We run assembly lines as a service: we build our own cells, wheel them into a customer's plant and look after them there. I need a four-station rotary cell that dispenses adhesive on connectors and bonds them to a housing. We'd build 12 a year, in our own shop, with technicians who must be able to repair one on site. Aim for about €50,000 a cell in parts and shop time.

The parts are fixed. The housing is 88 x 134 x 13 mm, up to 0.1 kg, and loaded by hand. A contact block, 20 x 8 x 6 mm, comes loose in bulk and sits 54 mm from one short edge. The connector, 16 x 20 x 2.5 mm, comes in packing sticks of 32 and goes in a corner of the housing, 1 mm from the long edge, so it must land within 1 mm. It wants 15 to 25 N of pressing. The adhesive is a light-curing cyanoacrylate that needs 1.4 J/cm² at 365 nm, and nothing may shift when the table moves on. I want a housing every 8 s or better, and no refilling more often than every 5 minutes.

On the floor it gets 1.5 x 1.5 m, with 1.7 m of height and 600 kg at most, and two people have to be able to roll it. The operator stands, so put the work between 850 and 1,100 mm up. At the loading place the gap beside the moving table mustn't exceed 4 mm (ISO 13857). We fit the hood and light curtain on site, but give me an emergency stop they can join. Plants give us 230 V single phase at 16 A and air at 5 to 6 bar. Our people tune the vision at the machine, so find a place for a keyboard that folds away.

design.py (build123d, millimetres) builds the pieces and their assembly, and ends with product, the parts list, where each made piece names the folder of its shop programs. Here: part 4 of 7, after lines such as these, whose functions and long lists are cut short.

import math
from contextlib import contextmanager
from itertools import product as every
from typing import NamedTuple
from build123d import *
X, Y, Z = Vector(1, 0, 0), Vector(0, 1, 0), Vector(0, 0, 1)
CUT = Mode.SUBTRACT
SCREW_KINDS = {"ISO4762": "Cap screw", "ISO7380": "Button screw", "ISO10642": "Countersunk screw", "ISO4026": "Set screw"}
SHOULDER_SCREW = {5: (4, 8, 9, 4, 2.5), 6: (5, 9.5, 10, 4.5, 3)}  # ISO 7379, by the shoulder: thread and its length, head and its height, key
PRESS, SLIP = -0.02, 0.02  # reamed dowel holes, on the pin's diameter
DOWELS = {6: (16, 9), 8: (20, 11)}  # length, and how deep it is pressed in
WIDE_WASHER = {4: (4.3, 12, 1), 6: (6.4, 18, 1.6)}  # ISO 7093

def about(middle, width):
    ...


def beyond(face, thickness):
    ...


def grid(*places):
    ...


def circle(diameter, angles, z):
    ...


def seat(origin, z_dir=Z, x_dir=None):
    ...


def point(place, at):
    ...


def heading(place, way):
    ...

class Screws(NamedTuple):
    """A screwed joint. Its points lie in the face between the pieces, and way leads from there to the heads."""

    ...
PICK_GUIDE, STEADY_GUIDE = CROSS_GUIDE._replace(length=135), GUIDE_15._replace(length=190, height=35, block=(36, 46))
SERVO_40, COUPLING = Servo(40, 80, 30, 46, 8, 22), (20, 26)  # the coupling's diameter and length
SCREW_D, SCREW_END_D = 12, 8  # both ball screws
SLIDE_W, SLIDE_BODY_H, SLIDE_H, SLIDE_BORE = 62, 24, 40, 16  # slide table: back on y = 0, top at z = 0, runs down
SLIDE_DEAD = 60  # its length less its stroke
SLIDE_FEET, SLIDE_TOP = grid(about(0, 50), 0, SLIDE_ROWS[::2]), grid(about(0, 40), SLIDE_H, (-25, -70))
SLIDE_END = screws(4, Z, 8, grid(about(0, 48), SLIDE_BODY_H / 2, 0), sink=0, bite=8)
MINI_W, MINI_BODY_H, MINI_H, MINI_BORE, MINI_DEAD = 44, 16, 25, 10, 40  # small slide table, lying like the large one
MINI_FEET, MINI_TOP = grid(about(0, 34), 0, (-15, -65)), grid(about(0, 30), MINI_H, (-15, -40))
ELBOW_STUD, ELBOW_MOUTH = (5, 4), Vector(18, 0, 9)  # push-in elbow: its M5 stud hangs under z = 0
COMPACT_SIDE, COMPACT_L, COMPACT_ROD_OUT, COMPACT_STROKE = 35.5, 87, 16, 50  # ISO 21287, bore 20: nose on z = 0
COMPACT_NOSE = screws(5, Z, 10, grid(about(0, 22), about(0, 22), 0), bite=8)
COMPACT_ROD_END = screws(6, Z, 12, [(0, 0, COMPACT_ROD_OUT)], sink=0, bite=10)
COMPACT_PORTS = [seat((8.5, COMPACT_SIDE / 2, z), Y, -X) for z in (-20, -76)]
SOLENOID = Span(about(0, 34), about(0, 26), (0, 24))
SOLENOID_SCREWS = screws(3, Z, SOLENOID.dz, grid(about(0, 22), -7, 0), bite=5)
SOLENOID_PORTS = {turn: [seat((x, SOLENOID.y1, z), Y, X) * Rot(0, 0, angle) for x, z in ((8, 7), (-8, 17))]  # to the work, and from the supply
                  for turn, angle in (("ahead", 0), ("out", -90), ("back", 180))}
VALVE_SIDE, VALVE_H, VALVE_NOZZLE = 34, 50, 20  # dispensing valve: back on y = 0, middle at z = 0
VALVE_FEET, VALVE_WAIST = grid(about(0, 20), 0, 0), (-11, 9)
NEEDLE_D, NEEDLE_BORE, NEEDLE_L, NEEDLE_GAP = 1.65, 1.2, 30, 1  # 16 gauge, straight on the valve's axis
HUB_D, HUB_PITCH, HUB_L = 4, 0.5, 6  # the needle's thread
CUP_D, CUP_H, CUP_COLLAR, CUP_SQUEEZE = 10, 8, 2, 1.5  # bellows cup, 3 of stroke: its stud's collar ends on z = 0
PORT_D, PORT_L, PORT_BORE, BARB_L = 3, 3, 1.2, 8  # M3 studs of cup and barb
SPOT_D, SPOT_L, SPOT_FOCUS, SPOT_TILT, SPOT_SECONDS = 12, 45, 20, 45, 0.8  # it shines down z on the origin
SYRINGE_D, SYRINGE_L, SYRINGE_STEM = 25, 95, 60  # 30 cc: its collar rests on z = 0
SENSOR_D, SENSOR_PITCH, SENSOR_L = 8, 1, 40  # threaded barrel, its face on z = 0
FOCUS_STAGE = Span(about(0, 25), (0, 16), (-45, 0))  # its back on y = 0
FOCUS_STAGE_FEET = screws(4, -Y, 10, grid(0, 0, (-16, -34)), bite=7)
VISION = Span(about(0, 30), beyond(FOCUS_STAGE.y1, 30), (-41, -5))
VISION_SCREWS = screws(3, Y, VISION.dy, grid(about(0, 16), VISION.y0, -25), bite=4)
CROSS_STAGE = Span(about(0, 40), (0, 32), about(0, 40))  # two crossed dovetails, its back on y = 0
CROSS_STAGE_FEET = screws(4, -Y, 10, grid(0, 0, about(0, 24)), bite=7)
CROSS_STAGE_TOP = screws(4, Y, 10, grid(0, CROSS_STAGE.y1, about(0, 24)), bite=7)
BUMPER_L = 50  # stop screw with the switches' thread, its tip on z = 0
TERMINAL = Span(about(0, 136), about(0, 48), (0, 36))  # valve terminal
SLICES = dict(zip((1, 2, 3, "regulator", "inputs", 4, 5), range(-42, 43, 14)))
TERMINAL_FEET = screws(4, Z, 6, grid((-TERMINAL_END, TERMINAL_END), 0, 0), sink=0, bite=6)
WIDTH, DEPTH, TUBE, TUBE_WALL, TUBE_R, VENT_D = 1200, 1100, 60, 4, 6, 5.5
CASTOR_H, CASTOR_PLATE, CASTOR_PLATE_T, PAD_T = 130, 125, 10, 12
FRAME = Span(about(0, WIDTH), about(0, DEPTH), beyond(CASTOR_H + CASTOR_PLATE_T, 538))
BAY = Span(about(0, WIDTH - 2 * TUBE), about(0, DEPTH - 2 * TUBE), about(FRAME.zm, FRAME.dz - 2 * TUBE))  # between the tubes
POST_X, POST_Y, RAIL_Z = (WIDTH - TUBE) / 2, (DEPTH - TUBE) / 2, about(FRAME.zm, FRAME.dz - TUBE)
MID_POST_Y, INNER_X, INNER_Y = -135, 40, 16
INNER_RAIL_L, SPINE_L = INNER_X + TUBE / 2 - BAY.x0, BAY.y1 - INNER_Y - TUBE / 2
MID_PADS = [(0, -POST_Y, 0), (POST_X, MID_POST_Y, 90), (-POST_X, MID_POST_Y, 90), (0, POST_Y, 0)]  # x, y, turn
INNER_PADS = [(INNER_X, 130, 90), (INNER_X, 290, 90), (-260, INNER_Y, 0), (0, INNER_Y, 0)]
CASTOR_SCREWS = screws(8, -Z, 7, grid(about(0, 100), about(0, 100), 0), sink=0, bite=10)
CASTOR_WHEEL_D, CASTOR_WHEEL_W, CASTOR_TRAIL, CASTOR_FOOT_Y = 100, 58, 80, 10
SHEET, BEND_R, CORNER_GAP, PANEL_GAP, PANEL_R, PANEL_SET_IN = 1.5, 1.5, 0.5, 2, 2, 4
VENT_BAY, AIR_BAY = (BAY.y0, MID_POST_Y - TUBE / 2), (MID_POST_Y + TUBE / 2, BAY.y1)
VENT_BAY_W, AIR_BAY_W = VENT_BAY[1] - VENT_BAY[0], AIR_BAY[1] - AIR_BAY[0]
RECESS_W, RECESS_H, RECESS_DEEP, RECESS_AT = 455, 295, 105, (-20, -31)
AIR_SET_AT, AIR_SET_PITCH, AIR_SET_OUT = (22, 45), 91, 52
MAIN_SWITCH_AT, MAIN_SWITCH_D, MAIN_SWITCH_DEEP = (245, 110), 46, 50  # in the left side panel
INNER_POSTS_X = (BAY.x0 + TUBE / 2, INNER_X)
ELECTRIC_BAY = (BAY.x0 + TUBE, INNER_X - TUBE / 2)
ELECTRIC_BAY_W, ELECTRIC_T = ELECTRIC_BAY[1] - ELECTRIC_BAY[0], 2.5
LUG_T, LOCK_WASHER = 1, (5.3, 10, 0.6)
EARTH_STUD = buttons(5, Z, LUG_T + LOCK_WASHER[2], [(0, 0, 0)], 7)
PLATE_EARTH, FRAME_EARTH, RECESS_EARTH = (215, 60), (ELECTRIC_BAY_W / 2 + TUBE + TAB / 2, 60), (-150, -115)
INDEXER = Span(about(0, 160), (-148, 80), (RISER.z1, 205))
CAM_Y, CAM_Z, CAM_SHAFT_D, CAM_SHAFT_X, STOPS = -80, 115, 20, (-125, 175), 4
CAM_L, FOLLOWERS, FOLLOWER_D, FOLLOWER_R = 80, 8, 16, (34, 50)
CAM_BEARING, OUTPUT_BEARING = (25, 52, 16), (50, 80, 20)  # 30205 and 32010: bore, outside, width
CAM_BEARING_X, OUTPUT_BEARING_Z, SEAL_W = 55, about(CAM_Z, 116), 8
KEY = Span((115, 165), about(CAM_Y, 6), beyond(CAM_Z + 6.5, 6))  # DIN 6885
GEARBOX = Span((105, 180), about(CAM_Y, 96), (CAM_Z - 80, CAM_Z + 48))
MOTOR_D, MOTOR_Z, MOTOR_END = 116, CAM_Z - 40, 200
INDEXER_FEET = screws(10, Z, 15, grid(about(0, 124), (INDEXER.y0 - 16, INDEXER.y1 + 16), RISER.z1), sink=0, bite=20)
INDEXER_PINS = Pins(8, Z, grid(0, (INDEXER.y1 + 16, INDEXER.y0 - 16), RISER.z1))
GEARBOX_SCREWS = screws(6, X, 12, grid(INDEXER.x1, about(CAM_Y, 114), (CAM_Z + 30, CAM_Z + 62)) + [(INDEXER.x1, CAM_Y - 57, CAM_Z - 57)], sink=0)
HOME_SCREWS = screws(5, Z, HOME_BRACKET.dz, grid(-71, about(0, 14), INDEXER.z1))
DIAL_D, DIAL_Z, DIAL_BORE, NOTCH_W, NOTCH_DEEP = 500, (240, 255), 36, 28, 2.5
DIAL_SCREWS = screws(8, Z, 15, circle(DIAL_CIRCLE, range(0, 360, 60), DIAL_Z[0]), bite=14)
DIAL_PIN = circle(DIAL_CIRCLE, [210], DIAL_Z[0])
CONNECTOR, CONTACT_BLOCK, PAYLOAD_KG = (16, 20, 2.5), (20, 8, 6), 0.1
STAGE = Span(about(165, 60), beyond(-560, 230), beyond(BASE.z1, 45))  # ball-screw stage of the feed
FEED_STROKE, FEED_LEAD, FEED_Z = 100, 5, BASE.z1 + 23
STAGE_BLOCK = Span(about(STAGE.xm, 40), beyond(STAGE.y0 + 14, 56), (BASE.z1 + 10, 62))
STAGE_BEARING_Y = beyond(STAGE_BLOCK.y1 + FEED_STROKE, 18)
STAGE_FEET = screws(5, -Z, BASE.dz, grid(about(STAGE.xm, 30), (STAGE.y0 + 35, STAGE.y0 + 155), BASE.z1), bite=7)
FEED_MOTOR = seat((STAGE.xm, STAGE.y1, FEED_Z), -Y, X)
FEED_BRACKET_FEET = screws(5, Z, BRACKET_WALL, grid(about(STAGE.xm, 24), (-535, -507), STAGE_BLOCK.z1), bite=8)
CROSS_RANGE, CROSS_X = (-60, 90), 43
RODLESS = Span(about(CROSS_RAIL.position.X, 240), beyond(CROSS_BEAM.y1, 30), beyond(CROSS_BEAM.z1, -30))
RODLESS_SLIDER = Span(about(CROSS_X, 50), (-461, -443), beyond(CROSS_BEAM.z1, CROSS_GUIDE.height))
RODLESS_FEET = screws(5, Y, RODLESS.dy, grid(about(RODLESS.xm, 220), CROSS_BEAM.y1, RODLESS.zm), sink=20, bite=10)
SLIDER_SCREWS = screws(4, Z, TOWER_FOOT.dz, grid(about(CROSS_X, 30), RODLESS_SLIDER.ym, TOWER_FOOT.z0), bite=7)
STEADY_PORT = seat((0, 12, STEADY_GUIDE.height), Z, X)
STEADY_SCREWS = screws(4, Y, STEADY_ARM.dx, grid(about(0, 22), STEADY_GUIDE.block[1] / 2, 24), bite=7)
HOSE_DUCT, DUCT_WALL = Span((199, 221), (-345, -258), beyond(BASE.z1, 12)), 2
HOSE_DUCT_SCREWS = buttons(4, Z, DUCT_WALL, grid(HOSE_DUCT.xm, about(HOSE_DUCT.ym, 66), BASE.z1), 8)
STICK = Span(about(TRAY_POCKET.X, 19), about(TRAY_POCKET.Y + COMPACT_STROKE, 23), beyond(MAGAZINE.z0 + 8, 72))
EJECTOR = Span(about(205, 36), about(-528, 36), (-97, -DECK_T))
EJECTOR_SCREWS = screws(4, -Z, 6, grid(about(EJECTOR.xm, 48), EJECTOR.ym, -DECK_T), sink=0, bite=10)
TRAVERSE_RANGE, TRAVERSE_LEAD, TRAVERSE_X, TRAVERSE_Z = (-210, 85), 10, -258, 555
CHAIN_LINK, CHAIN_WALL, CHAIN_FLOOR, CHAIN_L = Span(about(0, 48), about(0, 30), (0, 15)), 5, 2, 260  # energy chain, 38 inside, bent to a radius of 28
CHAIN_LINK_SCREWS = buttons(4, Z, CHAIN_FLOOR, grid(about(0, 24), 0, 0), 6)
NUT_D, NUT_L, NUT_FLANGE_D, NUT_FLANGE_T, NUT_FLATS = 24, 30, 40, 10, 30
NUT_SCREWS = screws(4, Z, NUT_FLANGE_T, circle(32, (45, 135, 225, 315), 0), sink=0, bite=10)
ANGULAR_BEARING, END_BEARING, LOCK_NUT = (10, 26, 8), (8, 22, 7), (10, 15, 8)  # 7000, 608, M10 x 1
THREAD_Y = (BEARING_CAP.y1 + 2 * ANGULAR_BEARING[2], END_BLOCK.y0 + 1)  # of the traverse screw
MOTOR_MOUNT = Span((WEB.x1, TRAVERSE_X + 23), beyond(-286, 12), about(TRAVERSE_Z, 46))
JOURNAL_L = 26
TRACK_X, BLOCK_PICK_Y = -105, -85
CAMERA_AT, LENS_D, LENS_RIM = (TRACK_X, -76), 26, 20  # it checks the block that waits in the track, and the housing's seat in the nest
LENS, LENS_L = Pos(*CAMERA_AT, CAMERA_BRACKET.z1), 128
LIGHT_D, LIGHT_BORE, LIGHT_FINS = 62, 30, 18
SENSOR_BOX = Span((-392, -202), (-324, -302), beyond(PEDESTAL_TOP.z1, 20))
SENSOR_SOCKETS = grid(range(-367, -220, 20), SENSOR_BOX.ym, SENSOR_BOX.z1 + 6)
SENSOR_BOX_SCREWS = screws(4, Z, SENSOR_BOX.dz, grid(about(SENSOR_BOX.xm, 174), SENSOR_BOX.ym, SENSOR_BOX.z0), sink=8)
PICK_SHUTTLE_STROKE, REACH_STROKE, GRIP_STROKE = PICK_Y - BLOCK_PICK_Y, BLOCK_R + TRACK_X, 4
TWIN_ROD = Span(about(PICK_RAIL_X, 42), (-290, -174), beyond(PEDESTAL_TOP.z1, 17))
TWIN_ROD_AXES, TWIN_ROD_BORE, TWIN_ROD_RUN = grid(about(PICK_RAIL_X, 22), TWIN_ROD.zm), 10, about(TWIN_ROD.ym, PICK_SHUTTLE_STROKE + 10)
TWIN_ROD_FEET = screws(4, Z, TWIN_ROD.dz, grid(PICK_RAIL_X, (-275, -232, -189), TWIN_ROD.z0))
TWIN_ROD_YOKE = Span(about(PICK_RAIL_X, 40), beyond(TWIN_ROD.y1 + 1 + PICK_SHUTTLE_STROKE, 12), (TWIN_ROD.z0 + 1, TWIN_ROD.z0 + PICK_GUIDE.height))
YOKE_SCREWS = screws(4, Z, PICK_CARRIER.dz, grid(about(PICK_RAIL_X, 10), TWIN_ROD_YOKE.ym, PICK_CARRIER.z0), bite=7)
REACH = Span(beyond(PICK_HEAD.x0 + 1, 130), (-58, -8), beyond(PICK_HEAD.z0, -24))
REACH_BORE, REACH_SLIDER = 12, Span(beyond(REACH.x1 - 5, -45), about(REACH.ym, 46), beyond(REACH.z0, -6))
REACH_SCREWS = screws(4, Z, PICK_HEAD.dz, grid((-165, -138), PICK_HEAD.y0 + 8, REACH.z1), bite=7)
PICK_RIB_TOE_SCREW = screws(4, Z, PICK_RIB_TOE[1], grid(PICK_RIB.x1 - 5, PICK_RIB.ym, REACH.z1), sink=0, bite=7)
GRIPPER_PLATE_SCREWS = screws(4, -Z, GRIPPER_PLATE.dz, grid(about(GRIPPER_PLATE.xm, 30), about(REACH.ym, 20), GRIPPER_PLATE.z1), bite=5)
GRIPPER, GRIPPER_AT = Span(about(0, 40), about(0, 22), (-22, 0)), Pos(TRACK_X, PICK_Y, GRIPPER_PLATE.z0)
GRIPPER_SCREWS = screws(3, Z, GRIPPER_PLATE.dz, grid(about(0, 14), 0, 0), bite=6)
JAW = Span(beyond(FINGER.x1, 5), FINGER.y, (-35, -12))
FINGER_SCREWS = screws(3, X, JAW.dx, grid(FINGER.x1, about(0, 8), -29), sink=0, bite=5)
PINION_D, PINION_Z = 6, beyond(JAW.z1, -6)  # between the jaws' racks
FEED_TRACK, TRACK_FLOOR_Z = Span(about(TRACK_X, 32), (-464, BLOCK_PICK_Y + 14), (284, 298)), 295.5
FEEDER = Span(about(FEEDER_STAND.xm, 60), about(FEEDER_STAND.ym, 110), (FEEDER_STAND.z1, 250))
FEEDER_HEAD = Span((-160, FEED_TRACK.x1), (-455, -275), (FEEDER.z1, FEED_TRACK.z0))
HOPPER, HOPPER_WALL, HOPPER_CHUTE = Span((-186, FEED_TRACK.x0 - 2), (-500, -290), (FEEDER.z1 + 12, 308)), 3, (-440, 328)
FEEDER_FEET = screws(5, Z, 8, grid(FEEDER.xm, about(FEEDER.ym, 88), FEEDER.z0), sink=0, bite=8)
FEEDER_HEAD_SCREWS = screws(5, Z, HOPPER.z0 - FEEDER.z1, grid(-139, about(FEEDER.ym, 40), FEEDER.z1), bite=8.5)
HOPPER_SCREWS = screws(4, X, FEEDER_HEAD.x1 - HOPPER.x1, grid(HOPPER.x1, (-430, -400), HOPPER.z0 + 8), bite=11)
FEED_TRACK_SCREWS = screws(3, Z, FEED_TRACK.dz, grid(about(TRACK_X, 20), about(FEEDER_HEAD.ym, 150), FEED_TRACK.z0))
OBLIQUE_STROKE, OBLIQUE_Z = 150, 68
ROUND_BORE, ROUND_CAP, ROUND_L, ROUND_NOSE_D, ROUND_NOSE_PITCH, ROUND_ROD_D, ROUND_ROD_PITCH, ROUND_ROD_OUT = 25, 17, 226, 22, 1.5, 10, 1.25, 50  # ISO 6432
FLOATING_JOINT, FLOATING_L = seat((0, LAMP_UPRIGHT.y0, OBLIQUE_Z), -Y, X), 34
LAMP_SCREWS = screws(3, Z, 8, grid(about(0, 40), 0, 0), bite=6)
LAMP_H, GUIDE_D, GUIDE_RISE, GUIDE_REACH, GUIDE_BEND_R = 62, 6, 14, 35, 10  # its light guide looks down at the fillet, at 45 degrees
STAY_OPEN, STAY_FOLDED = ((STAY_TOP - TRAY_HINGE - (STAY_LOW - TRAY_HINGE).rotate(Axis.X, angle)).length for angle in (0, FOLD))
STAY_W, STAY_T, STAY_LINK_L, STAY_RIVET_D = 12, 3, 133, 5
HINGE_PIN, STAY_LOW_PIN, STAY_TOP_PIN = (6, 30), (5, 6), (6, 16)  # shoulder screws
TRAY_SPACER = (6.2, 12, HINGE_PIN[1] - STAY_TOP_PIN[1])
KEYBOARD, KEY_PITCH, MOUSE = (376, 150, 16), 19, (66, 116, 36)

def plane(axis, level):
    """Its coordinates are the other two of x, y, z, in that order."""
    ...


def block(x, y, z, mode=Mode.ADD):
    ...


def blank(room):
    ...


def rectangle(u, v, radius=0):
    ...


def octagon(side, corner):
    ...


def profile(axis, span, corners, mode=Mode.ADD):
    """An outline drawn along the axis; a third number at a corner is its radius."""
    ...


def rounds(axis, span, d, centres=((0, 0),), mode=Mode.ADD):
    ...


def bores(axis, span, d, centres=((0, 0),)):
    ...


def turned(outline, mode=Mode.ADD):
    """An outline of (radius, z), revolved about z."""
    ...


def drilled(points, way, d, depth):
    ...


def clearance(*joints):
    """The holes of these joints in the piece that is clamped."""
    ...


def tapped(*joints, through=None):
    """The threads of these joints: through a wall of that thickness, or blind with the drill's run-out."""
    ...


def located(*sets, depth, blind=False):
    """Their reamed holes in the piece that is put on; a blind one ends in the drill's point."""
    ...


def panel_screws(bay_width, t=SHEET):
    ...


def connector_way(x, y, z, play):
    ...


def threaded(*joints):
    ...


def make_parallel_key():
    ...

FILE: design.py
def make_keyboard():
    length, width, height = KEYBOARD
    with BuildPart() as keyboard:
        profile(Z, (0, height), rectangle(about(0, length), about(0, width), 6))
        with BuildSketch(plane(Z, height)):
            with Locations((0, 22)), GridLocations(KEY_PITCH, KEY_PITCH, 19, 5):
                Rectangle(KEY_PITCH - 4, KEY_PITCH - 4)
            with Locations((2 * KEY_PITCH, 22 + 2 * KEY_PITCH)):
                Rectangle(7 * KEY_PITCH - 4, KEY_PITCH - 4)
            with Locations((0, -58)), GridLocations(KEY_PITCH, 1, 16, 1):
                Rectangle(KEY_PITCH - 4, 11)
        extrude(amount=8)
    return keyboard.part


def make_mouse():
    width, length, height = MOUSE
    with BuildPart() as mouse:
        with BuildSketch(plane(X, 0)):
            with BuildLine():
                Polyline((length / 2, 10), (length / 2, 0), (-length / 2, 0), (-length / 2, 14))
                ThreePointArc((-length / 2, 14), (5, height + 6), (length / 2, 10))
            make_face()
        extrude(amount=width / 2, both=True)
        block(about(0, 2), (-length / 2, 0), (12, 2 * height), CUT)
        rounds(X, about(0, 7), 20, [(-36, 26)])
    return mouse.part


def make_stay_rail():  # its pivot is the z axis, and the tray's side is z = 0
    (low, high), (d, top) = (length - STAY_LINK_L for length in (STAY_FOLDED, STAY_OPEN)), STAY_LOW_PIN
    with BuildPart() as rail:
        with BuildSketch(plane(Z, top - 0.1)):
            with Locations((high / 2, 0)):
                SlotCenterToCenter(high, STAY_W)
            with Locations(((low + high) / 2, 0)):
                SlotCenterToCenter(high - low, STAY_RIVET_D + 0.04, mode=CUT)
        extrude(amount=-STAY_T)
        rounds(Z, (0.1, top - 1), 10)
        bores(Z, (0, top), d + 0.1)
    return rail.part


def make_stay_arm():  # its rivet's spring head presses it on the rail
    back = STAY_LOW_PIN[1] - 0.1
    rivet, pivot, under = [(STAY_OPEN - STAY_LINK_L, 0)], [(STAY_OPEN, 0)], back - STAY_T
    with BuildPart() as arm:
        with BuildSketch(plane(Z, back)):
            with Locations((STAY_OPEN - STAY_LINK_L / 2, 0)):
                SlotCenterToCenter(STAY_LINK_L, STAY_W)
        extrude(amount=STAY_T)
        rounds(Z, (under, back), STAY_RIVET_D, rivet)
        rounds(Z, beyond(under, -1.5), 9, rivet)
        rounds(Z, (back, TRAY_SPACER[2]), 10, pivot)
        bores(Z, (back, TRAY_SPACER[2]), SHOULDER_SCREW[STAY_TOP_PIN[0]][0], pivot)
    return arm.part

# ---- Bought pieces: cam indexer and its gear motor
def make_indexer_housing():
    i, axis = INDEXER, [(CAM_Y, CAM_Z)]
    with BuildPart() as housing:
        profile(Z, i.z, rectangle(i.x, i.y, 4))
        profile(Z, beyond(i.z0, INDEXER_FEET.thick), rectangle(i.x, about(i.ym, i.dy + 60), 6))
        block(about(0, 2 * CAM_BEARING_X), (i.y0, i.y1 - 18), OUTPUT_BEARING_Z, CUT)
        bores(Z, (i.z0 + 8, i.z1), OUTPUT_BEARING[1])
        bores(X, i.x, CAM_BEARING[1], axis)
        profile(Z, beyond(i.z1, -20), rectangle(about(0, 104), (i.y0 + 14, -62), 12), CUT)
        profile(Z, beyond(i.z0, 20), rectangle(about(0, 104), (i.y0 + 14, -54), 12), CUT)
        clearance(INDEXER_FEET)
        located(INDEXER_PINS, depth=INDEXER_FEET.thick)
        threaded(GEARBOX_SCREWS, HOME_SCREWS)
    return housing.part


def make_indexer_access_cover():
    with BuildPart() as cover:
        profile(Y, beyond(INDEXER.y0, -5), rectangle(about(0, 140), about(CAM_Z, 130), 6))
        rounds(Y, beyond(INDEXER.y0, -9), 8, grid((-42, 0, 42), about(CAM_Z, 120)))
        rounds(Y, beyond(INDEXER.y0, -11), 24, [(0, CAM_Z)])  # sight glass
    return cover.part


def make_indexer_turret():
    low, high = OUTPUT_BEARING_Z
    journal, hub, bore = OUTPUT_BEARING[0] / 2, FOLLOWER_R[0], 10
    foot, top = low - OUTPUT_BEARING[2], DIAL_Z[0]
    with BuildPart() as turret:
        turned([(bore, foot), (journal, foot), (journal, low), (journal + 5, low), (journal + 5, high), (journal, high), (journal, INDEXER.z1 + 3), (60, INDEXER.z1 + 15),
                (60, top), (DIAL_BORE / 2 - 0.01, top), (DIAL_BORE / 2 - 0.01, top + 4), (DIAL_BORE / 2 - 1, top + 5), (bore, top + 5)])
        profile(Z, about(CAM_Z, 22), octagon(2 * hub, 2 * hub / (2 + math.sqrt(2))))
        for p in circle(2 * hub, range(0, 360, 360 // FOLLOWERS), CAM_Z):
            drilled([p], -Vector(p[0], p[1]), 10, 16)
        threaded(DIAL_SCREWS)
        drilled(DIAL_PIN, -Z, 8 + PRESS, 10)
    return turret.part


def make_cam_follower():
    with BuildPart() as follower:
        rounds(Z, (-16, 0), 10)
        rounds(Z, (0, FOLLOWER_R[1] - FOLLOWER_R[0]), FOLLOWER_D)
    return follower.part


def cam_rib(start):
    """It fills the gap between two followers, at the cam's mean lead."""
    gap, tip, root, flank = 180 / FOLLOWERS, FOLLOWER_R[0] + 5, FOLLOWER_R[1] + 5, FOLLOWER_D / 2 + 1

    def section(angle):
        halves = [(r, side * (gap - math.degrees(math.asin(flank / r)))) for r, side in ((tip, -1), (tip, 1), (root, 1), (root, -1))]
        corners = [(r * math.sin(math.radians(angle + h)), -CAM_Y - r * math.cos(math.radians(angle + h)), 0) for r, h in halves]
        return Wire.make_polygon(corners).rotate(Axis.X, start - STOPS * (angle - gap))

    return Solid.make_loft([section(angle) for angle in range(-30, 31, 3)])


def make_globoidal_cam():
    throat, end = FOLLOWER_R[1] + 1.5, CAM_L / 2
    rim = -CAM_Y - math.sqrt(throat**2 - end**2)
    with BuildPart() as cam:
        with BuildSketch():
            with BuildLine():
                Polyline((end, rim), (end, 0), (-end, 0), (-end, rim))
                ThreePointArc((-end, rim), (0, -CAM_Y - throat), (end, rim))
            make_face()
        revolve(axis=Axis.X)
        add([cam_rib(0), cam_rib(180)])
        bores(X, about(0, 2 * end), 30)
    return cam.part


def make_cam_shaft():
    axis = [(CAM_Y, CAM_Z)]
    with BuildPart() as shaft:
        rounds(X, CAM_SHAFT_X, CAM_SHAFT_D, axis)
        rounds(X, about(0, INDEXER.dx + 18), CAM_BEARING[0], axis)
        rounds(X, about(0, 2 * CAM_BEARING_X), 30, axis)
        add(make_parallel_key(), mode=CUT)
    return shaft.part


def make_taper_race(bearing, cone):
    bore, outside, width = (size / 2 for size in bearing)
    wide, narrow = bore + 0.8 * (outside - bore), bore + 0.5 * (outside - bore)
    edge, play = (bore, -0.05) if cone else (outside, 0.05)
    with BuildPart() as race:
        turned([(edge, 0), (wide + play, 0), (narrow + play, 2 * width), (edge, 2 * width)])
    return race.part


def make_cam_bearing_cover():
    spigot = INDEXER.x1 - CAM_BEARING_X - CAM_BEARING[2]
    with BuildPart() as cover:
        turned([(21, -spigot), (CAM_BEARING[1] / 2, -spigot), (CAM_BEARING[1] / 2, 0), (38, 0), (38, 6), (21, 6)])
        rounds(Z, (6, 9), 8, circle(64, range(45, 360, 90), 0))
    return cover.part


def make_gear_motor_case():
    g, axis, worm = GEARBOX, [(CAM_Y, CAM_Z)], [(GEARBOX.xm, MOTOR_Z)]
    with BuildPart() as case:
        profile(X, beyond(INDEXER.x1, GEARBOX_SCREWS.thick), rectangle(about(CAM_Y, 132), (CAM_Z - 68, CAM_Z + 72), 8))
        rounds(X, (INDEXER.x1, g.x0), 90, axis)
        profile(X, g.x, rectangle(g.y, g.z, 14))
        rounds(Y, (g.y1, g.y1 + 30), 70, worm)
        rounds(Y, (g.y1 + 30, MOTOR_END - 70), MOTOR_D - 8, worm)
        rounds(Y, (MOTOR_END - 70, MOTOR_END), MOTOR_D, worm)  # cowl of brake and fan
        profile(Z, (MOTOR_Z + 40, MOTOR_Z + 85), rectangle(about(g.xm, 64), (40, 110), 5))  # terminal box
        bores(X, beyond(INDEXER.x1, 11), 78, axis)
        bores(X, (INDEXER.x1, g.x1), 35.1, axis)
        bores(X, about(g.xm, 24.2), 66, axis)
        clearance(GEARBOX_SCREWS)
    return case.part


def make_gear_motor_output():
    axis = [(CAM_Y, CAM_Z)]
    with BuildPart() as output:
        rounds(X, GEARBOX.x, 35, axis)
        rounds(X, about(GEARBOX.xm, 24), 64, axis)  # worm wheel
        bores(X, GEARBOX.x, CAM_SHAFT_D + SLIP, axis)
        block(GEARBOX.x, KEY.y, (KEY.z0, KEY.z1 + 0.3), CUT)
    return output.part


# ---- Bought pieces: guides and drives
def rail_section(guide, play):
    w, h = guide.width / 2 + play, guide.rail_height
    half = [(w, -play), (w, 0.45 * h), (w - 1, 0.58 * h), (w - 1, 0.68 * h), (w, 0.8 * h), (w, h + play)]
    return half + [(-y, z) for y, z in reversed(half)]


def make_rail(guide):
    with BuildPart() as rail:
        profile(X, about(0, guide.length), rail_section(guide, 0))
        clearance(guide.rail_screws())
    return rail.part


def make_carriage(guide):
    length, width = guide.block
    with BuildPart() as carriage:
        block(about(0, length - 13), about(0, width), (3, guide.height))
        block(about(0, length), about(0, width - 1), (3, guide.height - 0.5))  # end caps and wipers
        profile(X, about(0, length), rail_section(guide, 0.1), CUT)
        threaded(guide.block_screws(5, 5))
    return carriage.part


def ports(*places):
    for port in places:
        drilled([port.position], -heading(port, Z), ELBOW_STUD[0], ELBOW_STUD[1] + 1)


def make_steady_carriage():
    (length, width), top = STEADY_GUIDE.block, STEADY_GUIDE.height
    with BuildPart() as carriage:
        profile(Y, about(0, width), rectangle(about(0, length), (3, top), 5))
        for x, z in grid(about(0, length), (15, 24)):
            block(about(x, 4), about(0, width - 12), about(z, 4), CUT)
        profile(X, about(0, length), rail_section(STEADY_GUIDE, 0.1), CUT)
        threaded(STEADY_SCREWS)
        ports(STEADY_PORT)
    return carriage.part


def make_servo_case(servo):
    side, relief = about(0, servo.flange), servo.bolt_circle / math.sqrt(8) - 4.5
    with BuildPart() as case:
        profile(Z, (-servo.length, 0), rectangle(side, side, 2))
        for sx, sy in grid((-1, 1), (-1, 1)):
            block((sx * relief, sx * servo.flange), (sy * relief, sy * servo.flange), (-servo.length, -6), CUT)
        turned([(servo.flange / 2 - 1, 20 - servo.length), (servo.flange, 20 - servo.length), (servo.flange, 22 - servo.length), (servo.flange / 2 - 1, 22 - servo.length)], CUT)
        rounds(Z, (0, 2.5), servo.pilot - 0.02)
        bores(Z, (26 - servo.length, 2.5), servo.shaft + 0.1)
        bores(Z, (31.9 - servo.length, -11.9), servo.flange / 2 + 1)
        clearance(servo.screws())
    return case.part


def make_servo_rotor(servo):
    with BuildPart() as rotor:
        rounds(Z, (27 - servo.length, servo.shaft_length), servo.shaft)
        rounds(Z, (32 - servo.length, -12), servo.flange / 2)
    return rotor.part


def make_coupling(size, servo):
    d, length = size
    with BuildPart() as coupling:
        rounds(Z, about(0, length), d - 3)
        rounds(Z, (-length / 2, -length / 6), d)
        rounds(Z, (length / 6, length / 2), d)
        bores(Z, (-length / 2, 0), servo.shaft)
        bores(Z, (0, length / 2), SCREW_END_D)
    return coupling.part


def make_stage_rail():
    s, b, axis = STAGE, STAGE_BLOCK, [(STAGE.xm, FEED_Z)]
    run = (b.y0, STAGE_BEARING_Y[0])
    with BuildPart() as rail:
        blank(s)
        block(s.x, run, (FEED_Z + 6, s.z1), CUT)
        block(about(s.xm, b.dx + 0.2), run, (b.z0 - 1, s.z1), CUT)
        block(about(s.xm, b.dx + 6.2), run, about(FEED_Z - 2, 6.2), CUT)  # ball tracks
        block(about(s.xm, 26), (STAGE_BEARING_Y[1], s.y1 - 8), (FEED_Z - 13, s.z1), CUT)
        bores(Y, (s.y0 + 4, s.y1), SCREW_END_D + 0.1, axis)
        bores(Y, (s.y0, s.y0 + 2), 20, axis)
        bores(Y, (s.y1 - 8, s.y1), SERVO_40.pilot, axis)
        threaded(STAGE_FEET, SERVO_40.screws().at(FEED_MOTOR))
    return rail.part


def make_stage_screw():
    axis = [(STAGE.xm, FEED_Z)]
    with BuildPart() as screw:
        rounds(Y, (STAGE.y0 + 5, STAGE.y1 - SERVO_40.shaft_length - 2), SCREW_END_D, axis)
        rounds(Y, (STAGE_BLOCK.y0 + 0.1, STAGE_BEARING_Y[0] - 0.1), SCREW_D, axis)
    return screw.part


def make_stage_block():
    b = STAGE_BLOCK
    with BuildPart() as nut:
        blank(b)
        block(about(b.xm, b.dx + 6), b.y, about(FEED_Z - 2, 6))
        bores(Y, b.y, SCREW_D + 0.4, [(b.xm, FEED_Z)])
        threaded(FEED_BRACKET_FEET)
    return nut.part


def make_traverse_screw():
    axis, (start, end) = [(TRAVERSE_X, TRAVERSE_Z)], THREAD_Y
    with BuildPart() as screw:
        rounds(Y, (MOTOR_MOUNT.y0 + SERVO_40.shaft_length + 2, end + 10), SCREW_END_D, axis)
        rounds(Y, (start - JOURNAL_L, start), ANGULAR_BEARING[0], axis)
        rounds(Y, beyond(end, END_BEARING[2]), END_BEARING[0] + 0.006, axis)  # k5
        rounds(Y, THREAD_Y, SCREW_D, axis)
    return screw.part


def make_chain_end_link():
    c = CHAIN_LINK
    inside = about(0, c.dx - 2 * CHAIN_WALL)
    with BuildPart() as link:
        blank(c)
        block(inside, c.y, (CHAIN_FLOOR, c.z1), CUT)
        block(inside, beyond(c.y1, -8), beyond(c.z1, -CHAIN_FLOOR))
        clearance(CHAIN_LINK_SCREWS)
    return link.part


def make_traverse_nut():
    with BuildPart() as nut:
        rounds(Z, (0, NUT_FLANGE_T), NUT_FLANGE_D)
        block(about(0, NUT_FLANGE_D), about(0, NUT_FLATS), (0, NUT_FLANGE_T), Mode.INTERSECT)
        rounds(Z, (-NUT_L, 0), NUT_D)
        bores(Z, (-NUT_L, NUT_FLANGE_T), SCREW_D + 0.4)
        clearance(NUT_SCREWS)
    return nut.part


def make_slide_body(stroke, rods):
    length = stroke + SLIDE_DEAD
    with BuildPart() as body:
        block(about(0, SLIDE_W), (0, SLIDE_BODY_H), (-length, 0))
        for x, y in grid(about(0, SLIDE_W), (7, 17)):
            block(about(x, 4), about(y, 4), (-length, 0), CUT)  # grooves of the reed switches
        bores(Z, (-18 - stroke, -8), SLIDE_BORE, rods)
        bores(Z, (-length, -8), 8.1, rods)
        drilled(SLIDE_FEET, Y, 5, 11)
        threaded(SLIDE_END)
    return body.part


def make_slide_table(stroke, rods):
    length = stroke + SLIDE_DEAD
    with BuildPart() as table:
        block(about(0, SLIDE_W), (SLIDE_BODY_H + 0.1, SLIDE_H), (-length - 10, -3))
        block(about(0, SLIDE_W), (2, SLIDE_H), (-length - 10, -length - 1))
        rounds(Z, (-length - 1, -8), 8, rods)
        rounds(Z, (-18, -8), SLIDE_BORE - 0.1, rods)
        drilled(SLIDE_TOP, -Y, 5, 9)
    return table.part


def make_mini_slide_body(stroke, rods):
    length = stroke + MINI_DEAD
    with BuildPart() as body:
        block(about(0, MINI_W), (0, MINI_BODY_H), (-length, 0))
        for x in about(0, MINI_W):
            block(about(x, 4), about(12, 3), (-length, 0), CUT)  # grooves of the reed switches
        bores(Z, (-14 - stroke, -6), MINI_BORE, rods)
        bores(Z, (-length, -6), 5.1, rods)
        drilled(MINI_FEET, Y, 4, 8)
    return body.part


def make_mini_slide_table(stroke, rods):
    length = stroke + MINI_DEAD
    with BuildPart() as table:
        block(about(0, MINI_W), (MINI_BODY_H + 0.1, MINI_H), (-length - 8, -3))
        block(about(0, MINI_W), (2, MINI_H), (-length - 8, -length - 1))
        rounds(Z, (-length - 1, -6), 5, rods)
        rounds(Z, (-14, -6), MINI_BORE - 0.1, rods)
        drilled(MINI_TOP, -Y, 4, 8)
    return table.part


def make_twin_rod_cylinder_body():
    c = TWIN_ROD
    with BuildPart() as body:
        blank(c)
        for x in c.x:
            block(about(x, 4), c.y, about(c.zm, 4), CUT)  # grooves of the reed switches
        bores(Y, TWIN_ROD_RUN, TWIN_ROD_BORE, TWIN_ROD_AXES)
        bores(Y, (c.ym, c.y1), 6.1, TWIN_ROD_AXES)
        clearance(TWIN_ROD_FEET)
    return body.part


def make_twin_rod_cylinder_rods():
    piston = beyond(TWIN_ROD_RUN[1], -10)
    with BuildPart() as rods:
        blank(TWIN_ROD_YOKE)
        rounds(Y, (piston[0], TWIN_ROD_YOKE.ym), 6, TWIN_ROD_AXES)
        rounds(Y, piston, TWIN_ROD_BORE - 0.1, TWIN_ROD_AXES)
        threaded(YOKE_SCREWS)
    return rods.part


def make_reach_cylinder_body():
    r, run = REACH, (REACH_SLIDER.x0 - REACH_STROKE, REACH_SLIDER.x1)
    with BuildPart() as body:
        blank(r)
        for y in r.y:
            block(about(r.xm, r.dx - 24), about(y, 5), about(r.z1 - 6, 4), CUT)  # grooves of the reed switches
        bores(X, run, REACH_BORE, [(r.ym, r.zm)])
        block(run, about(r.ym, 5.2), (r.z0, r.zm), CUT)
        block(run, about(r.ym, 36.2), about(r.z0 + 3.5, 3.2), CUT)  # its guide
        threaded(REACH_SCREWS, PICK_RIB_TOE_SCREW)
    return body.part


def make_reach_cylinder_slider():
    s = REACH_SLIDER
    with BuildPart() as slider:
        block(s.x, s.y, (s.z0, s.z1 - 0.1))
        block(s.x, about(s.ym, 5), (s.z0, REACH.zm))
        block(s.x, about(s.ym, 36), about(REACH.z0 + 3.5, 3))
        rounds(X, s.x, REACH_BORE - 0.1, [(s.ym, REACH.zm)])
        threaded(GRIPPER_PLATE_SCREWS)
    return slider.part


def make_gripper_body():
    g, rack = GRIPPER, (JAW.z1 - 6.1, JAW.z1 + 0.1)
    with BuildPart() as body:
        profile(Z, g.z, rectangle(g.x, g.y, 2))
        block(about(0, 2 * JAW.x1), about(0, JAW.dy + 0.2), rack, CUT)
        for side in (-1, 1):
            block((side * (JAW.x0 - GRIP_STROKE), side * JAW.x1), about(0, JAW.dy + 0.2), (g.z0, JAW.z1), CUT)
        bores(Z, (rack[0] - 3, rack[1] + 3), 2)
        threaded(GRIPPER_SCREWS)
    return body.part


def make_gripper_jaw():
    j, rack = JAW, (PINION_D / 2, JAW.y1)
    with BuildPart() as jaw:
        block(j.x, j.y, (j.z0, PINION_Z[0] - 1))
        block(j.x, rack, j.z)
        block((-8, j.x1), rack, PINION_Z)
        clearance(FINGER_SCREWS)
    return jaw.part


def make_gripper_pinion():
    with BuildPart() as pinion:
        rounds(Z, PINION_Z, PINION_D - 0.1)
        rounds(Z, (PINION_Z[0] - 3, PINION_Z[1] + 3), 1.95)
    return pinion.part


def make_compact_cylinder_body():
    side, barrel = about(0, COMPACT_SIDE), (12 - COMPACT_L, -12)
    with BuildPart() as body:
        profile(Z, (-COMPACT_L, 0), rectangle(side, side, 3.5))
        for x, y, _ in circle(COMPACT_SIDE, (0, 90, 180, 270), 0):
            block(about(x, 5.2), about(y, 5.2), barrel, CUT)  # grooves of the reed switches
        bores(Z, barrel, 20)
        bores(Z, (barrel[0], 0), 10.1)
        threaded(COMPACT_NOSE)
        ports(*COMPACT_PORTS)
    return body.part


def make_compact_cylinder_rod():
    with BuildPart() as rod:
        rounds(Z, (12 - COMPACT_L, -12 - COMPACT_STROKE), 19.9)
        rounds(Z, (12 - COMPACT_L, COMPACT_ROD_OUT), 10)
        threaded(COMPACT_ROD_END)
    return rod.part


def make_rodless_cylinder_body():
    r, s = RODLESS, RODLESS_SLIDER
    run = (s.x0 + CROSS_RANGE[0], s.x1 + CROSS_RANGE[1])
    with BuildPart() as body:
        blank(r)
        bores(X, run, 16, [(s.ym, r.zm)])
        block(run, about(s.ym, 5.2), (r.zm, r.z1), CUT)
        for end, stop, inward in zip(r.x, run, (1, -1)):  # stroke adjusters, which set the cup over pocket and bond
            block(beyond(end, 10 * inward), s.y, (r.z1, s.z1 - 1))
            rounds(X, (end, stop), 6, [(s.ym, s.zm)])
        clearance(RODLESS_FEET)
    return body.part


def make_rodless_cylinder_slider():
    s = RODLESS_SLIDER
    with BuildPart() as slider:
        block(s.x, s.y, (s.z0 + 0.5, s.z1))
        block(s.x, about(s.ym, 5), (RODLESS.zm, s.z1))
        rounds(X, s.x, 15.9, [(s.ym, RODLESS.zm)])
        threaded(SLIDER_SCREWS)
    return slider.part


def make_round_cylinder_body():
    with BuildPart() as body:
        rounds(Z, (-ROUND_L, 0), ROUND_BORE + 3)
        rounds(Z, (-ROUND_CAP, 0), 30)
        rounds(Z, beyond(-ROUND_L, ROUND_CAP), 30)
        rounds(Z, (0, 22), ROUND_NOSE_D)
        bores(Z, (ROUND_CAP - ROUND_L, -ROUND_CAP), ROUND_BORE)
        bores(Z, (-ROUND_CAP, 22), ROUND_ROD_D + 0.1)
    return body.part


def make_round_cylinder_rod():
    with BuildPart() as rod:
        rounds(Z, (ROUND_CAP - ROUND_L, -ROUND_CAP - OBLIQUE_STROKE), ROUND_BORE - 0.1)
        rounds(Z, (ROUND_CAP - ROUND_L, ROUND_ROD_OUT), ROUND_ROD_D)
    return rod.part


def make_floating_joint():
    r = ROUND_ROD_D / 2
    with BuildPart() as joint:
        turned([(0, -11), (r, -11), (r, 0), (12, 0), (12, 18), (8.5, 20), (8.5, FLOATING_L), (r, FLOATING_L), (r, 18), (0, 18)])
    return joint.part


# ---- Bought pieces: tools, air and sensors
def make_air_elbow():
    d, length = ELBOW_STUD
    with BuildPart() as elbow:
        turned([(0, -length), (d / 2, -length), (d / 2, 0), (4.5, 0), (4.5, 14), (1.5, 14), (1.5, 16), (3, 16), (3, 19), (0, 19)])
        rounds(X, (0, ELBOW_MOUTH.X), 8, [(0, ELBOW_MOUTH.Z)])
        bores(X, (0, ELBOW_MOUTH.X), 2.5, [(0, ELBOW_MOUTH.Z)])
        bores(Z, (-length, ELBOW_MOUTH.Z), 2)
    return elbow.part


def make_solenoid_valve():
    s = SOLENOID
    with BuildPart() as valve:
        profile(Z, s.z, rectangle(s.x, s.y, 2))
        block(s.x, about(0, 1), beyond(s.z1, -1), CUT)
        rounds(Z, beyond(s.z1, 1.5), 5, [(0, s.y1 / 2)])  # manual override
        clearance(SOLENOID_SCREWS)
        ports(*SOLENOID_PORTS["ahead"])
    return valve.part


def make_suction_cup():
    r, top = CUP_D / 2, -CUP_COLLAR
    folds = [(r - 2 * (k % 2), -CUP_H + (CUP_H + top) * k / 3) for k in range(4)]
    with BuildPart() as cup:
        turned(folds + [(radius - 0.7, z) for radius, z in reversed(folds)])
    return cup.part


def make_cup_stud():
    port, bore = PORT_D / 2, PORT_BORE / 2
    with BuildPart() as stud:
        turned([(bore, -CUP_COLLAR), (3.5, -CUP_COLLAR), (3.5, 0), (port, 0), (port, PORT_L), (bore, PORT_L)])
    return stud.part


def make_hose_barb():
    port, bore = PORT_D / 2, PORT_BORE / 2
    with BuildPart() as barb:
        turned([(bore, -BARB_L), (1, -BARB_L), (1.3, -5.5), (1, -5.5), (1, -3), (2.5, -3), (2.5, 0), (port, 0), (port, PORT_L), (bore, PORT_L)])
    return barb.part


def make_valve_body():
    """Air cylinder over fluid block, joined by a spine and the needle's sleeve."""
    square, axis = rectangle(about(0, VALVE_SIDE), (0, VALVE_SIDE), 2), [(0, VALVE_SIDE / 2)]
    corners = grid(about(0, VALVE_SIDE - 9), about(VALVE_SIDE / 2, VALVE_SIDE - 9))
    with BuildPart() as body:
        profile(Z, about(0, VALVE_H), square)
        block(about(0, VALVE_SIDE), (12, VALVE_SIDE), VALVE_WAIST, CUT)
        rounds(Z, VALVE_WAIST, 18, axis)
        rounds(Z, beyond(VALVE_H / 2, 3), 5.5, corners)
        rounds(Z, beyond(VALVE_WAIST[0], 3), 5.5, corners[1::2])
        drilled(VALVE_FEET, Y, 4, 10)
    return body.part


def make_valve_adjuster():
    with BuildPart() as cap:
        turned([(0, 0), (12, 0), (12, 13), (6, 13), (6, 20), (0, 20)])
    return cap.part


def make_valve_nozzle():
    with BuildPart() as nozzle:
        turned([(HUB_D / 2, 0), (6, 0), (12, 8), (12, VALVE_NOZZLE), (1, VALVE_NOZZLE), (1, HUB_L + 1), (HUB_D / 2, HUB_L + 1)])
    return nozzle.part


def make_needle():
    tube, bore, hub = NEEDLE_D / 2, NEEDLE_BORE / 2, HUB_D / 2
    with BuildPart() as needle:
        turned([(bore, -NEEDLE_L), (tube, -NEEDLE_L), (tube, -12), (2, -12), (3.5, -4), (3.5, 0), (hub, 0), (hub, HUB_L), (bore, HUB_L)])
    return needle.part


def make_spot_head():
    r, end = SPOT_D / 2, SPOT_FOCUS + SPOT_L
    with BuildPart() as head:
        turned([(0, SPOT_FOCUS + 1), (r - 1.5, SPOT_FOCUS + 1), (r - 1.5, SPOT_FOCUS), (r - 0.5, SPOT_FOCUS), (r, SPOT_FOCUS + 0.5), (r, end), (0, end)])
    return head.part


def make_syringe():
    r = SYRINGE_D / 2
    with BuildPart() as syringe:
        turned([(0, -SYRINGE_L - 14), (3, -SYRINGE_L - 14), (3, -SYRINGE_L - 7), (r, -SYRINGE_L), (r, 0), (18, 0), (18, 14), (2.5, 14), (2.5, SYRINGE_STEM), (0, SYRINGE_STEM)])
    return syringe.part


def make_camera():
    with BuildPart() as camera:
        profile(Z, (0, 44), rectangle(about(0, 29), about(0, 29), 2))
        rounds(Z, (44, 50), 12)
    return camera.part


def make_lens():
    with BuildPart() as lens:
        turned([(0, -16), (LENS_D / 2, -16), (LENS_D / 2, 0), (15, 0), (15, 44), (9, 48), (9, LENS_L - 14), (14, LENS_L - 12), (14, LENS_L), (0, LENS_L)])
    return lens.part


def make_ring_light():
    bore, rim = LIGHT_BORE / 2, LIGHT_D / 2
    with BuildPart() as light:
        turned([(bore, 4), (rim, 4), (rim, -18), (rim - 3, -18), (bore, -8)])
        with Locations((0, 0, 4)), PolarLocations(rim - 4, LIGHT_FINS):
            Box(12, 4, 6, mode=CUT)
    return light.part


def make_light_diffuser():
    bore, rim = LIGHT_BORE / 2, LIGHT_D / 2 - 3
    with BuildPart() as diffuser:
        turned([(bore - 2, 1), (bore, 1), (bore, -8), (rim, -18), (rim - 3, -18), (bore - 2, -9)])
    return diffuser.part


def make_cross_stage():
    c = CROSS_STAGE
    with BuildPart() as stage:
        blank(c)
        for edge in c.x:
            block(about(edge, 8), about(c.dy / 4, 2), c.z, CUT)
            block(c.x, about(c.y1 - c.dy / 4, 2), about(edge, 8), CUT)
        for axis, sign, centre in ((Z, 1, (0, c.dy / 4)), (X, -1, (c.y1 - c.dy / 4, 0))):
            rounds(axis, (sign * c.x1, sign * (c.x1 + 10)), 6, [centre])
            rounds(axis, (sign * (c.x1 + 6), sign * (c.x1 + 16)), 13, [centre])
        threaded(CROSS_STAGE_FEET, CROSS_STAGE_TOP)
    return stage.part


def make_focus_stage():
    with BuildPart() as stage:
        blank(FOCUS_STAGE)
        for x in FOCUS_STAGE.x:
            block(about(x, 6), about(FOCUS_STAGE.ym, 2), FOCUS_STAGE.z, CUT)
        rounds(Z, (0, 12), 6, [(0, FOCUS_STAGE.ym)])
        rounds(Z, (8, 18), 13, [(0, FOCUS_STAGE.ym)])
        threaded(FOCUS_STAGE_FEET, VISION_SCREWS)
    return stage.part


def make_vision_sensor():
    with BuildPart() as sensor:
        profile(Z, VISION.z, rectangle(VISION.x, VISION.y, 2))
        rounds(Z, beyond(VISION.z0, -6), 22, [(0, VISION.ym)])
        clearance(VISION_SCREWS)
    return sensor.part


def make_barrel_sensor():
    with BuildPart() as sensor:
        rounds(Z, (-SENSOR_L, 0), SENSOR_D)
    return sensor.part


def make_valve_terminal():
    t = TERMINAL
    with BuildPart() as terminal:
        block(t.x, t.y, (0, TERMINAL_FEET.thick))
        block(about(0, t.dx - 26), t.y, (0, 16))
        for x in SLICES.values():
            block(about(x, 12), (t.y0 + 3, t.y1 - 3), t.z)
        rounds(Z, beyond(t.z1, 10), 11, [(SLICES["regulator"], 13)])
        clearance(TERMINAL_FEET)
    return terminal.part


def make_vacuum_ejector():
    e = EJECTOR
    with BuildPart() as ejector:
        profile(Z, (e.zm, e.z1), rectangle(e.x, e.y, 4))
        block(about(e.xm, 5), about(e.y0, 6), (e.zm, e.z1 - 6), CUT)
        rounds(Z, (e.z0, e.zm), 15, grid(about(e.xm, 19), e.y0 + 10))  # filter bowl and silencer
        block(about(e.xm, 30), (e.ym + 2, e.y1), (e.z0 + 14, e.zm))  # supply valve
        block(about(e.xm, 58), about(e.ym, 16), beyond(e.z1, -EJECTOR_SCREWS.thick))
        clearance(EJECTOR_SCREWS)
    return ejector.part


def make_sensor_box():
    b = SENSOR_BOX
    with BuildPart() as box:
        profile(Z, b.z, rectangle(b.x, b.y, 3))
        rounds(Z, (b.z1, SENSOR_SOCKETS[0][2]), 10, SENSOR_SOCKETS)
        clearance(SENSOR_BOX_SCREWS)
    return box.part


def make_hose_duct():
    d = HOSE_DUCT
    with BuildPart() as duct:
        blank(d)
        block(about(d.xm, d.dx - 2 * DUCT_WALL), d.y, (d.z0 + DUCT_WALL, d.z1), CUT)
        clearance(HOSE_DUCT_SCREWS)
    return duct.part


def make_linear_feeder():
    f = FEEDER
    with BuildPart() as feeder:
        block(f.x, f.y, beyond(f.z0, FEEDER_FEET.thick))
        block(about(f.xm, 48), about(f.ym, 44), (f.z0, f.z1 - 16))
        block(f.x, about(f.ym, 70), beyond(f.z1, -10))
        for y in about(f.ym, 60):
            profile(X, about(f.xm, 52), [(y + 2, f.z0 + 4), (y + 5, f.z0 + 4), (y - 2, f.z1 - 6), (y - 5, f.z1 - 6)])  # leaf springs
        clearance(FEEDER_FEET)
        tapped(FEEDER_HEAD_SCREWS, through=10)
    return feeder.part


def make_feeder_head():
    h = FEEDER_HEAD
    with BuildPart() as head:
        profile(X, h.x, [(h.y0, HOPPER.z0 - 4), (FEEDER.y0, h.z0), (FEEDER.y1, h.z0), (h.y1, HOPPER.z0 - 4), (h.y1, h.z1), (h.y0, h.z1)])
        block((h.x0, HOPPER.x1), h.y, (HOPPER.z0, h.z1), CUT)
        clearance(FEEDER_HEAD_SCREWS, HOPPER_SCREWS)
        threaded(FEED_TRACK_SCREWS)
    return head.part


def make_feeder_hopper():  # its ramp climbs to a ledge, which leads across to the track's mouth
    h, t, (chute_y, chute_z), mouth = HOPPER, HOPPER_WALL, HOPPER_CHUTE, FEED_TRACK.y0 - 0.5
    with BuildPart() as hopper:
        profile(X, h.x, [(h.y0, FEED_TRACK.z0), (chute_y, h.z0), (h.y1, h.z0), (h.y1, h.z1), (chute_y, h.z1), (mouth, chute_z), (h.y0, chute_z)])
        block((h.x1, FEED_TRACK.x1), (h.y0, mouth), (FEED_TRACK.z0, chute_z))
        profile(X, about(h.xm, h.dx - 2 * t), [(h.y0 + t, TRACK_FLOOR_Z), (mouth, TRACK_FLOOR_Z), (h.y1 - 33, h.z0 + t), (h.y1 - t, h.z0 + t), (h.y1 - t, chute_z), (h.y0 + t, chute_z)], CUT)
        left, right = about(TRACK_X, CONTACT_BLOCK[1] + 0.4)
        profile(Z, (TRACK_FLOOR_Z, chute_z), [(h.xm, h.y0 + t), (right, h.y0 + t, 24), (right, mouth), (left, mouth), (left - 12, mouth - 18), (h.xm, mouth - 18)], CUT)
        threaded(HOPPER_SCREWS)
    return hopper.part


def make_curing_lamp():
    with BuildPart() as lamp:
        turned([(0, 0), (28, 0), (28, 8), (10, 8), (10, 14), (6, 14), (6, LAMP_H), (0, LAMP_H)])
        clearance(LAMP_SCREWS)
    return lamp.part


def make_light_guide():
    top = LAMP_H + GUIDE_RISE
    with BuildPart() as guide:
        with BuildLine(Plane.YZ):
            FilletPolyline((0, LAMP_H), (0, top), (GUIDE_REACH, top), (GUIDE_REACH + 6, top - 6), radius=GUIDE_BEND_R)
        with BuildSketch(plane(Z, LAMP_H)):
            Circle(GUIDE_D / 2)
        sweep()
    return guide.part


# ---- Work
def make_workpiece(size, corner):
    with BuildPart() as piece:
        profile(Z, (0, size[2]), rectangle(about(0, size[0]), about(0, size[1]), corner))
    return piece.part


def make_connector_stick():
    with BuildPart() as stick:
        profile(Z, STICK.z, rectangle(STICK.x, STICK.y, 3.8))
        connector_way(STICK.xm, STICK.ym, STICK.z, 0.5)
    return stick.part


# ---- Assembly: every copy, its body and its way in, in the fitter's order
PLACES, BODIES, JOINS, ORDER, FASTENERS = {}, {"frame": []}, [], [[]], {}

JOINTS, STOPPED, COUPLES, DRIVES, TOOLS, SPRINGS, BENDS, LOOPS = [], [], [], [], [], [], [], []


def copy_of(piece, place, body):
    PLACES.setdefault(piece, []).append(place)
    name = f"{piece}-{len(PLACES[piece])}"
    BODIES.setdefault(body, []).append(name)
    return name


def join(kind, first, *others):
    JOINS.extend([first, other, kind] for other in others)


def copies(piece, shape):
    return [place * shape for place in PLACES[piece]]


class Fitter(NamedTuple):
    """Fits pieces to one body, in the frame of one unit."""

    frame: Location = Location()
    body: str = "frame"

    def on(self, body):
        return self._replace(body=body)

    def within(self, place):
        return self._replace(frame=self.frame * place)

    def step(self, names, way, travel=100):
        ORDER[-1].append({"put": names, "from": heading(self.frame, way), "travel": travel})
        return names

    def part(self, piece, place=Location(), body=None):
        return copy_of(piece, self.frame * place, body or self.body)

    def fit(self, piece, way, *joints, at=Location(), travel=100):
        name = self.step([self.part(piece, at)], way, travel)[0]
        self.screw(*joints)
        return name

    def screw(self, *joints, reach=2):
        for j in joints:
            piece = f"{SCREW_KINDS[j.standard]} M{j.d}x{j.length}"
            FASTENERS[piece] = (j.standard, j.d, j.length)
            self.step([self.part(piece, seat(p + j.way * (j.thick - j.sink), j.way)) for p in j.points], j.way, j.length + j.sink + reach)

    def set_screw(self, tip, way):
        self.screw(Screws(5, 10, way, [Vector(tip)], 10, 0, "ISO4026"))

    def pin(self, holder, *sets):
        """The diamond pin bears across the line to the round one."""
        for pins in sets:
            (length, deep), (first, *second) = DOWELS[pins.d], map(Vector, pins.points)
            names = [self.part(f"Dowel {pins.d}x{length}", seat(first - pins.way * deep, pins.way))]
            names += [self.part(f"Diamond pin {pins.d}", seat(p, pins.way, p - first)) for p in second]
            join("press", holder, *self.step(names, pins.way, 20))

    def washers(self, joint, travel=10):
        under = joint.thick - WIDE_WASHER[joint.d][2]
        return self.step([self.part(f"Wide washer M{joint.d}", seat(p + joint.way * under, joint.way)) for p in joint.points], joint.way, travel)

    def elbows(self, *places):
        for port in places:
            self.within(port).fit("Air elbow", Z, travel=8)

    def solenoid(self, piece, place, turn):
        self.within(place).fit(piece, Z, SOLENOID_SCREWS, travel=30)
        self.within(place).elbows(*SOLENOID_PORTS[turn])

    def bumper(self, place, nut_z):
        """Its nut locks against the back of the holder."""
        screw = self.within(place).fit("Bumper screw", -Z, travel=BUMPER_L)
        self.within(place).fit("Bumper nut", -Z, at=seat((0, 0, nut_z), -Z), travel=BUMPER_L)
        return screw

    def guide(self, name, guide, rail, carriage, body):
        """The carriage is pushed along for the screws that it covers."""
        _, runner = self.step([self.part(f"{name} rail", rail), self.part(f"{name} carriage", carriage, body)], heading(rail, Z), 30)
        row, at, covers = guide.rail_screws(), point(rail.inverse(), carriage.position).X, guide.block[0] + 8
        for hidden in (False, True):
            self.screw(row._replace(points=[p for p in row.points if (abs(p.X - at) < covers / 2) == hidden]).at(rail))
        ORDER[-1][-1]["aside"] = {runner: heading(self.frame * rail, X) * math.copysign(covers, -at)}

    @contextmanager
    def bench(self, name, way, *joints, travel=100, first=()):
        """If the group can't leave its place straight, first gives the moves before."""
        ORDER.append([])
        yield
        steps = ORDER.pop()
        ORDER[-1].append({"group": name, "steps": steps})
        if first:
            ORDER[-1].append({"put": [f"@{name}"], "path": [heading(self.frame, move) for move in (*first, way * travel)]})
        else:
            self.step([f"@{name}"], way, travel)
        self.screw(*joints)

    def joint(self, name, kind, at, axis, span=None, **more):
        """The moving body has the joint's name."""
        JOINTS.append({"name": name, "type": kind, "on": self.body, "moves": name, "at": point(self.frame, at), "axis": heading(self.frame, axis), **more})
        if span:
            JOINTS[-1]["range"] = span

    def slide(self, name, at, axis, span, by, newtons, speed, stops=None, peak=None, brake=False, **more):
        self.joint(name, "slide", at, axis, span, **more)
        STOPPED.extend({"joint": name, "at": end, "between": pair} for end, pair in zip(span, stops or (by, by)))
        DRIVES.append({"joint": name, "by": by, "rated": newtons, "peak": peak or round(1.2 * newtons), "speed": speed, "brake": brake})

    def tool(self, copy, at):
        TOOLS.append({"on": copy, "at": point(self.frame, at), "payload_kg": PAYLOAD_KG})


def side_bay(side, bay):
    return seat((side * (FRAME.x1 - PANEL_SET_IN), sum(bay) / 2, FRAME.zm), side * X, side * Y)


REAR_PANEL = seat((0, FRAME.y1 - PANEL_SET_IN, FRAME.zm), Y, -X)
ELECTRIC_PANEL = seat((sum(ELECTRIC_BAY) / 2, INNER_Y - TUBE / 2 + PANEL_SET_IN, FRAME.zm), -Y, X)
RECESS = side_bay(1, AIR_BAY) * Pos(*RECESS_AT, -RECESS_DEEP)
AIR_SET = RECESS * Pos(*AIR_SET_AT, SHEET)
MAIN_SWITCH = side_bay(-1, AIR_BAY) * Pos(*MAIN_SWITCH_AT)
CORNERS = [(-1, -1), (1, -1), (1, 1), (-1, 1)]
CASTORS = [Location((sx * (WIDTH - CASTOR_PLATE) / 2, sy * (DEPTH - CASTOR_PLATE) / 2, CASTOR_H), (0, 0, 90 + 90 * sy)) for sx, sy in CORNERS]


def weld_frame(f):
    """MIG fillets throughout; the floors are stitched."""

    def weld(piece, place, way, *to):
        name = f.fit(piece, way, at=place)
        join("weld", name, *to)
        return name

    def along_x(piece, x, y, z, way, *to):
        return weld(piece, seat((x, y, z), X, -Y), way, *to)

    def along_y(piece, x, y, z, way, *to):
        return weld(piece, seat((x, y, z), Y, X), way, *to)

    def corner_post(sx, sy, *to):
        posts[sx, sy] = weld("Front post" if sy < 0 else "Rear post", seat((sx * POST_X, sy * POST_Y, FRAME.zm), sx * Z, -sx * sy * X), sx * X, *to)

    (low, high), posts, sills, tops, ends = RAIL_Z, {}, {}, {}, {}
    cross = along_x("Long member", 0, INNER_Y, low, Z)
    for sx in (-1, 1):
        sills[sx] = along_y("Side member", sx * POST_X, 0, low, sx * X, cross)
        for sy in (-1, 1):
            corner_post(sx, sy, sills[sx])
    for sy in (-1, 1):
        ends[sy, low] = along_x("Long member", 0, sy * POST_Y, low, sy * Y, posts[-1, sy], posts[1, sy])
    inner = [weld("Mid post", Pos(x, INNER_Y, FRAME.zm), Z, cross) for x in INNER_POSTS_X]
    mids = {sx: weld("Mid post", Pos(sx * POST_X, MID_POST_Y, FRAME.zm) * Rot(0, 0, 90 * sx), Z, sills[sx]) for sx in (-1, 1)}
    for sy, floor in ((-1, "Front floor"), (1, "Rear floor")):
        weld(floor, Location(), Z, ends[sy, low], cross)
    bays = [(REAR_PANEL, BAY.dx, posts[1, 1], posts[-1, 1]), (ELECTRIC_PANEL, ELECTRIC_BAY_W, *inner)]
    for sx in (-1, 1):
        bays += [(side_bay(sx, VENT_BAY), VENT_BAY_W, *(posts[sx, -1], mids[sx])[::sx]), (side_bay(sx, AIR_BAY), AIR_BAY_W, *(mids[sx], posts[sx, 1])[::sx])]
    for place, width, *sides in bays:
        for p in panel_screws(width).points:
            weld("Panel tab", place * Location(p), heading(place, Z), sides[p.X > 0])
    weld("Panel tab", ELECTRIC_PANEL * Pos(*FRAME_EARTH), -Y, inner[1])
    mullion = weld("Mullion", Location(), Z, ends[-1, low])
    for s in (-1, 1):
        tops[s] = along_y("Side member", s * POST_X, 0, high, Z, posts[s, -1], posts[s, 1], mids[s])
        ends[s, high] = along_x("Long member", 0, s * POST_Y, high, Z, posts[-1, s], posts[1, s])
    join("weld", mullion, ends[-1, high])
    beam = along_x("Inner member", BAY.x0 + INNER_RAIL_L / 2, INNER_Y, high, Z, tops[-1], *inner)
    spine = along_y("Spine member", INNER_X, BAY.y1 - SPINE_L / 2, high, Z, beam, ends[1, high])
    for (x, y, turn), under in zip(MID_PADS + INNER_PADS, (ends[-1, high], tops[1], tops[-1], ends[1, high], spine, spine, beam, beam)):
        weld("Mid pad", Location((x, y, FRAME.z1), (0, 0, turn)), Z, under)
    for k, ((sx, sy), castor) in enumerate(zip(CORNERS, CASTORS)):
        weld("Corner pad", Location((sx * FRAME.x1, sy * FRAME.y1, FRAME.z1), (0, 0, 90 * k)), Z, posts[sx, sy], tops[sx], ends[sy, high])
        weld("Castor plate", castor, -Z, posts[sx, sy], sills[sx], ends[sy, low])
    return mullion


def fit_castors(f):
    for c in map(f.within, CASTORS):
        wheel, foot = seat((0, -CASTOR_TRAIL, CASTOR_WHEEL_D / 2 - CASTOR_H), X), Pos(0, CASTOR_FOOT_Y, -CASTOR_H)
        c.step([c.part("Castor body"), c.part("Castor wheel", wheel), c.part("Castor foot", foot)], -Z)
        c.screw(CASTOR_SCREWS)


def fit_clinch_nuts(f, sheet, d, points, way):
    join("press", sheet, *f.step([f.part(f"Clinch nut M{d}", seat(p, way)) for p in points], way, 10))


def fit_earth(e):
    e.fit("Toothed washer", Z, travel=10)
    e.fit("Earth terminal", Z, EARTH_STUD, at=Pos(0, 0, LOCK_WASHER[2]), travel=10)
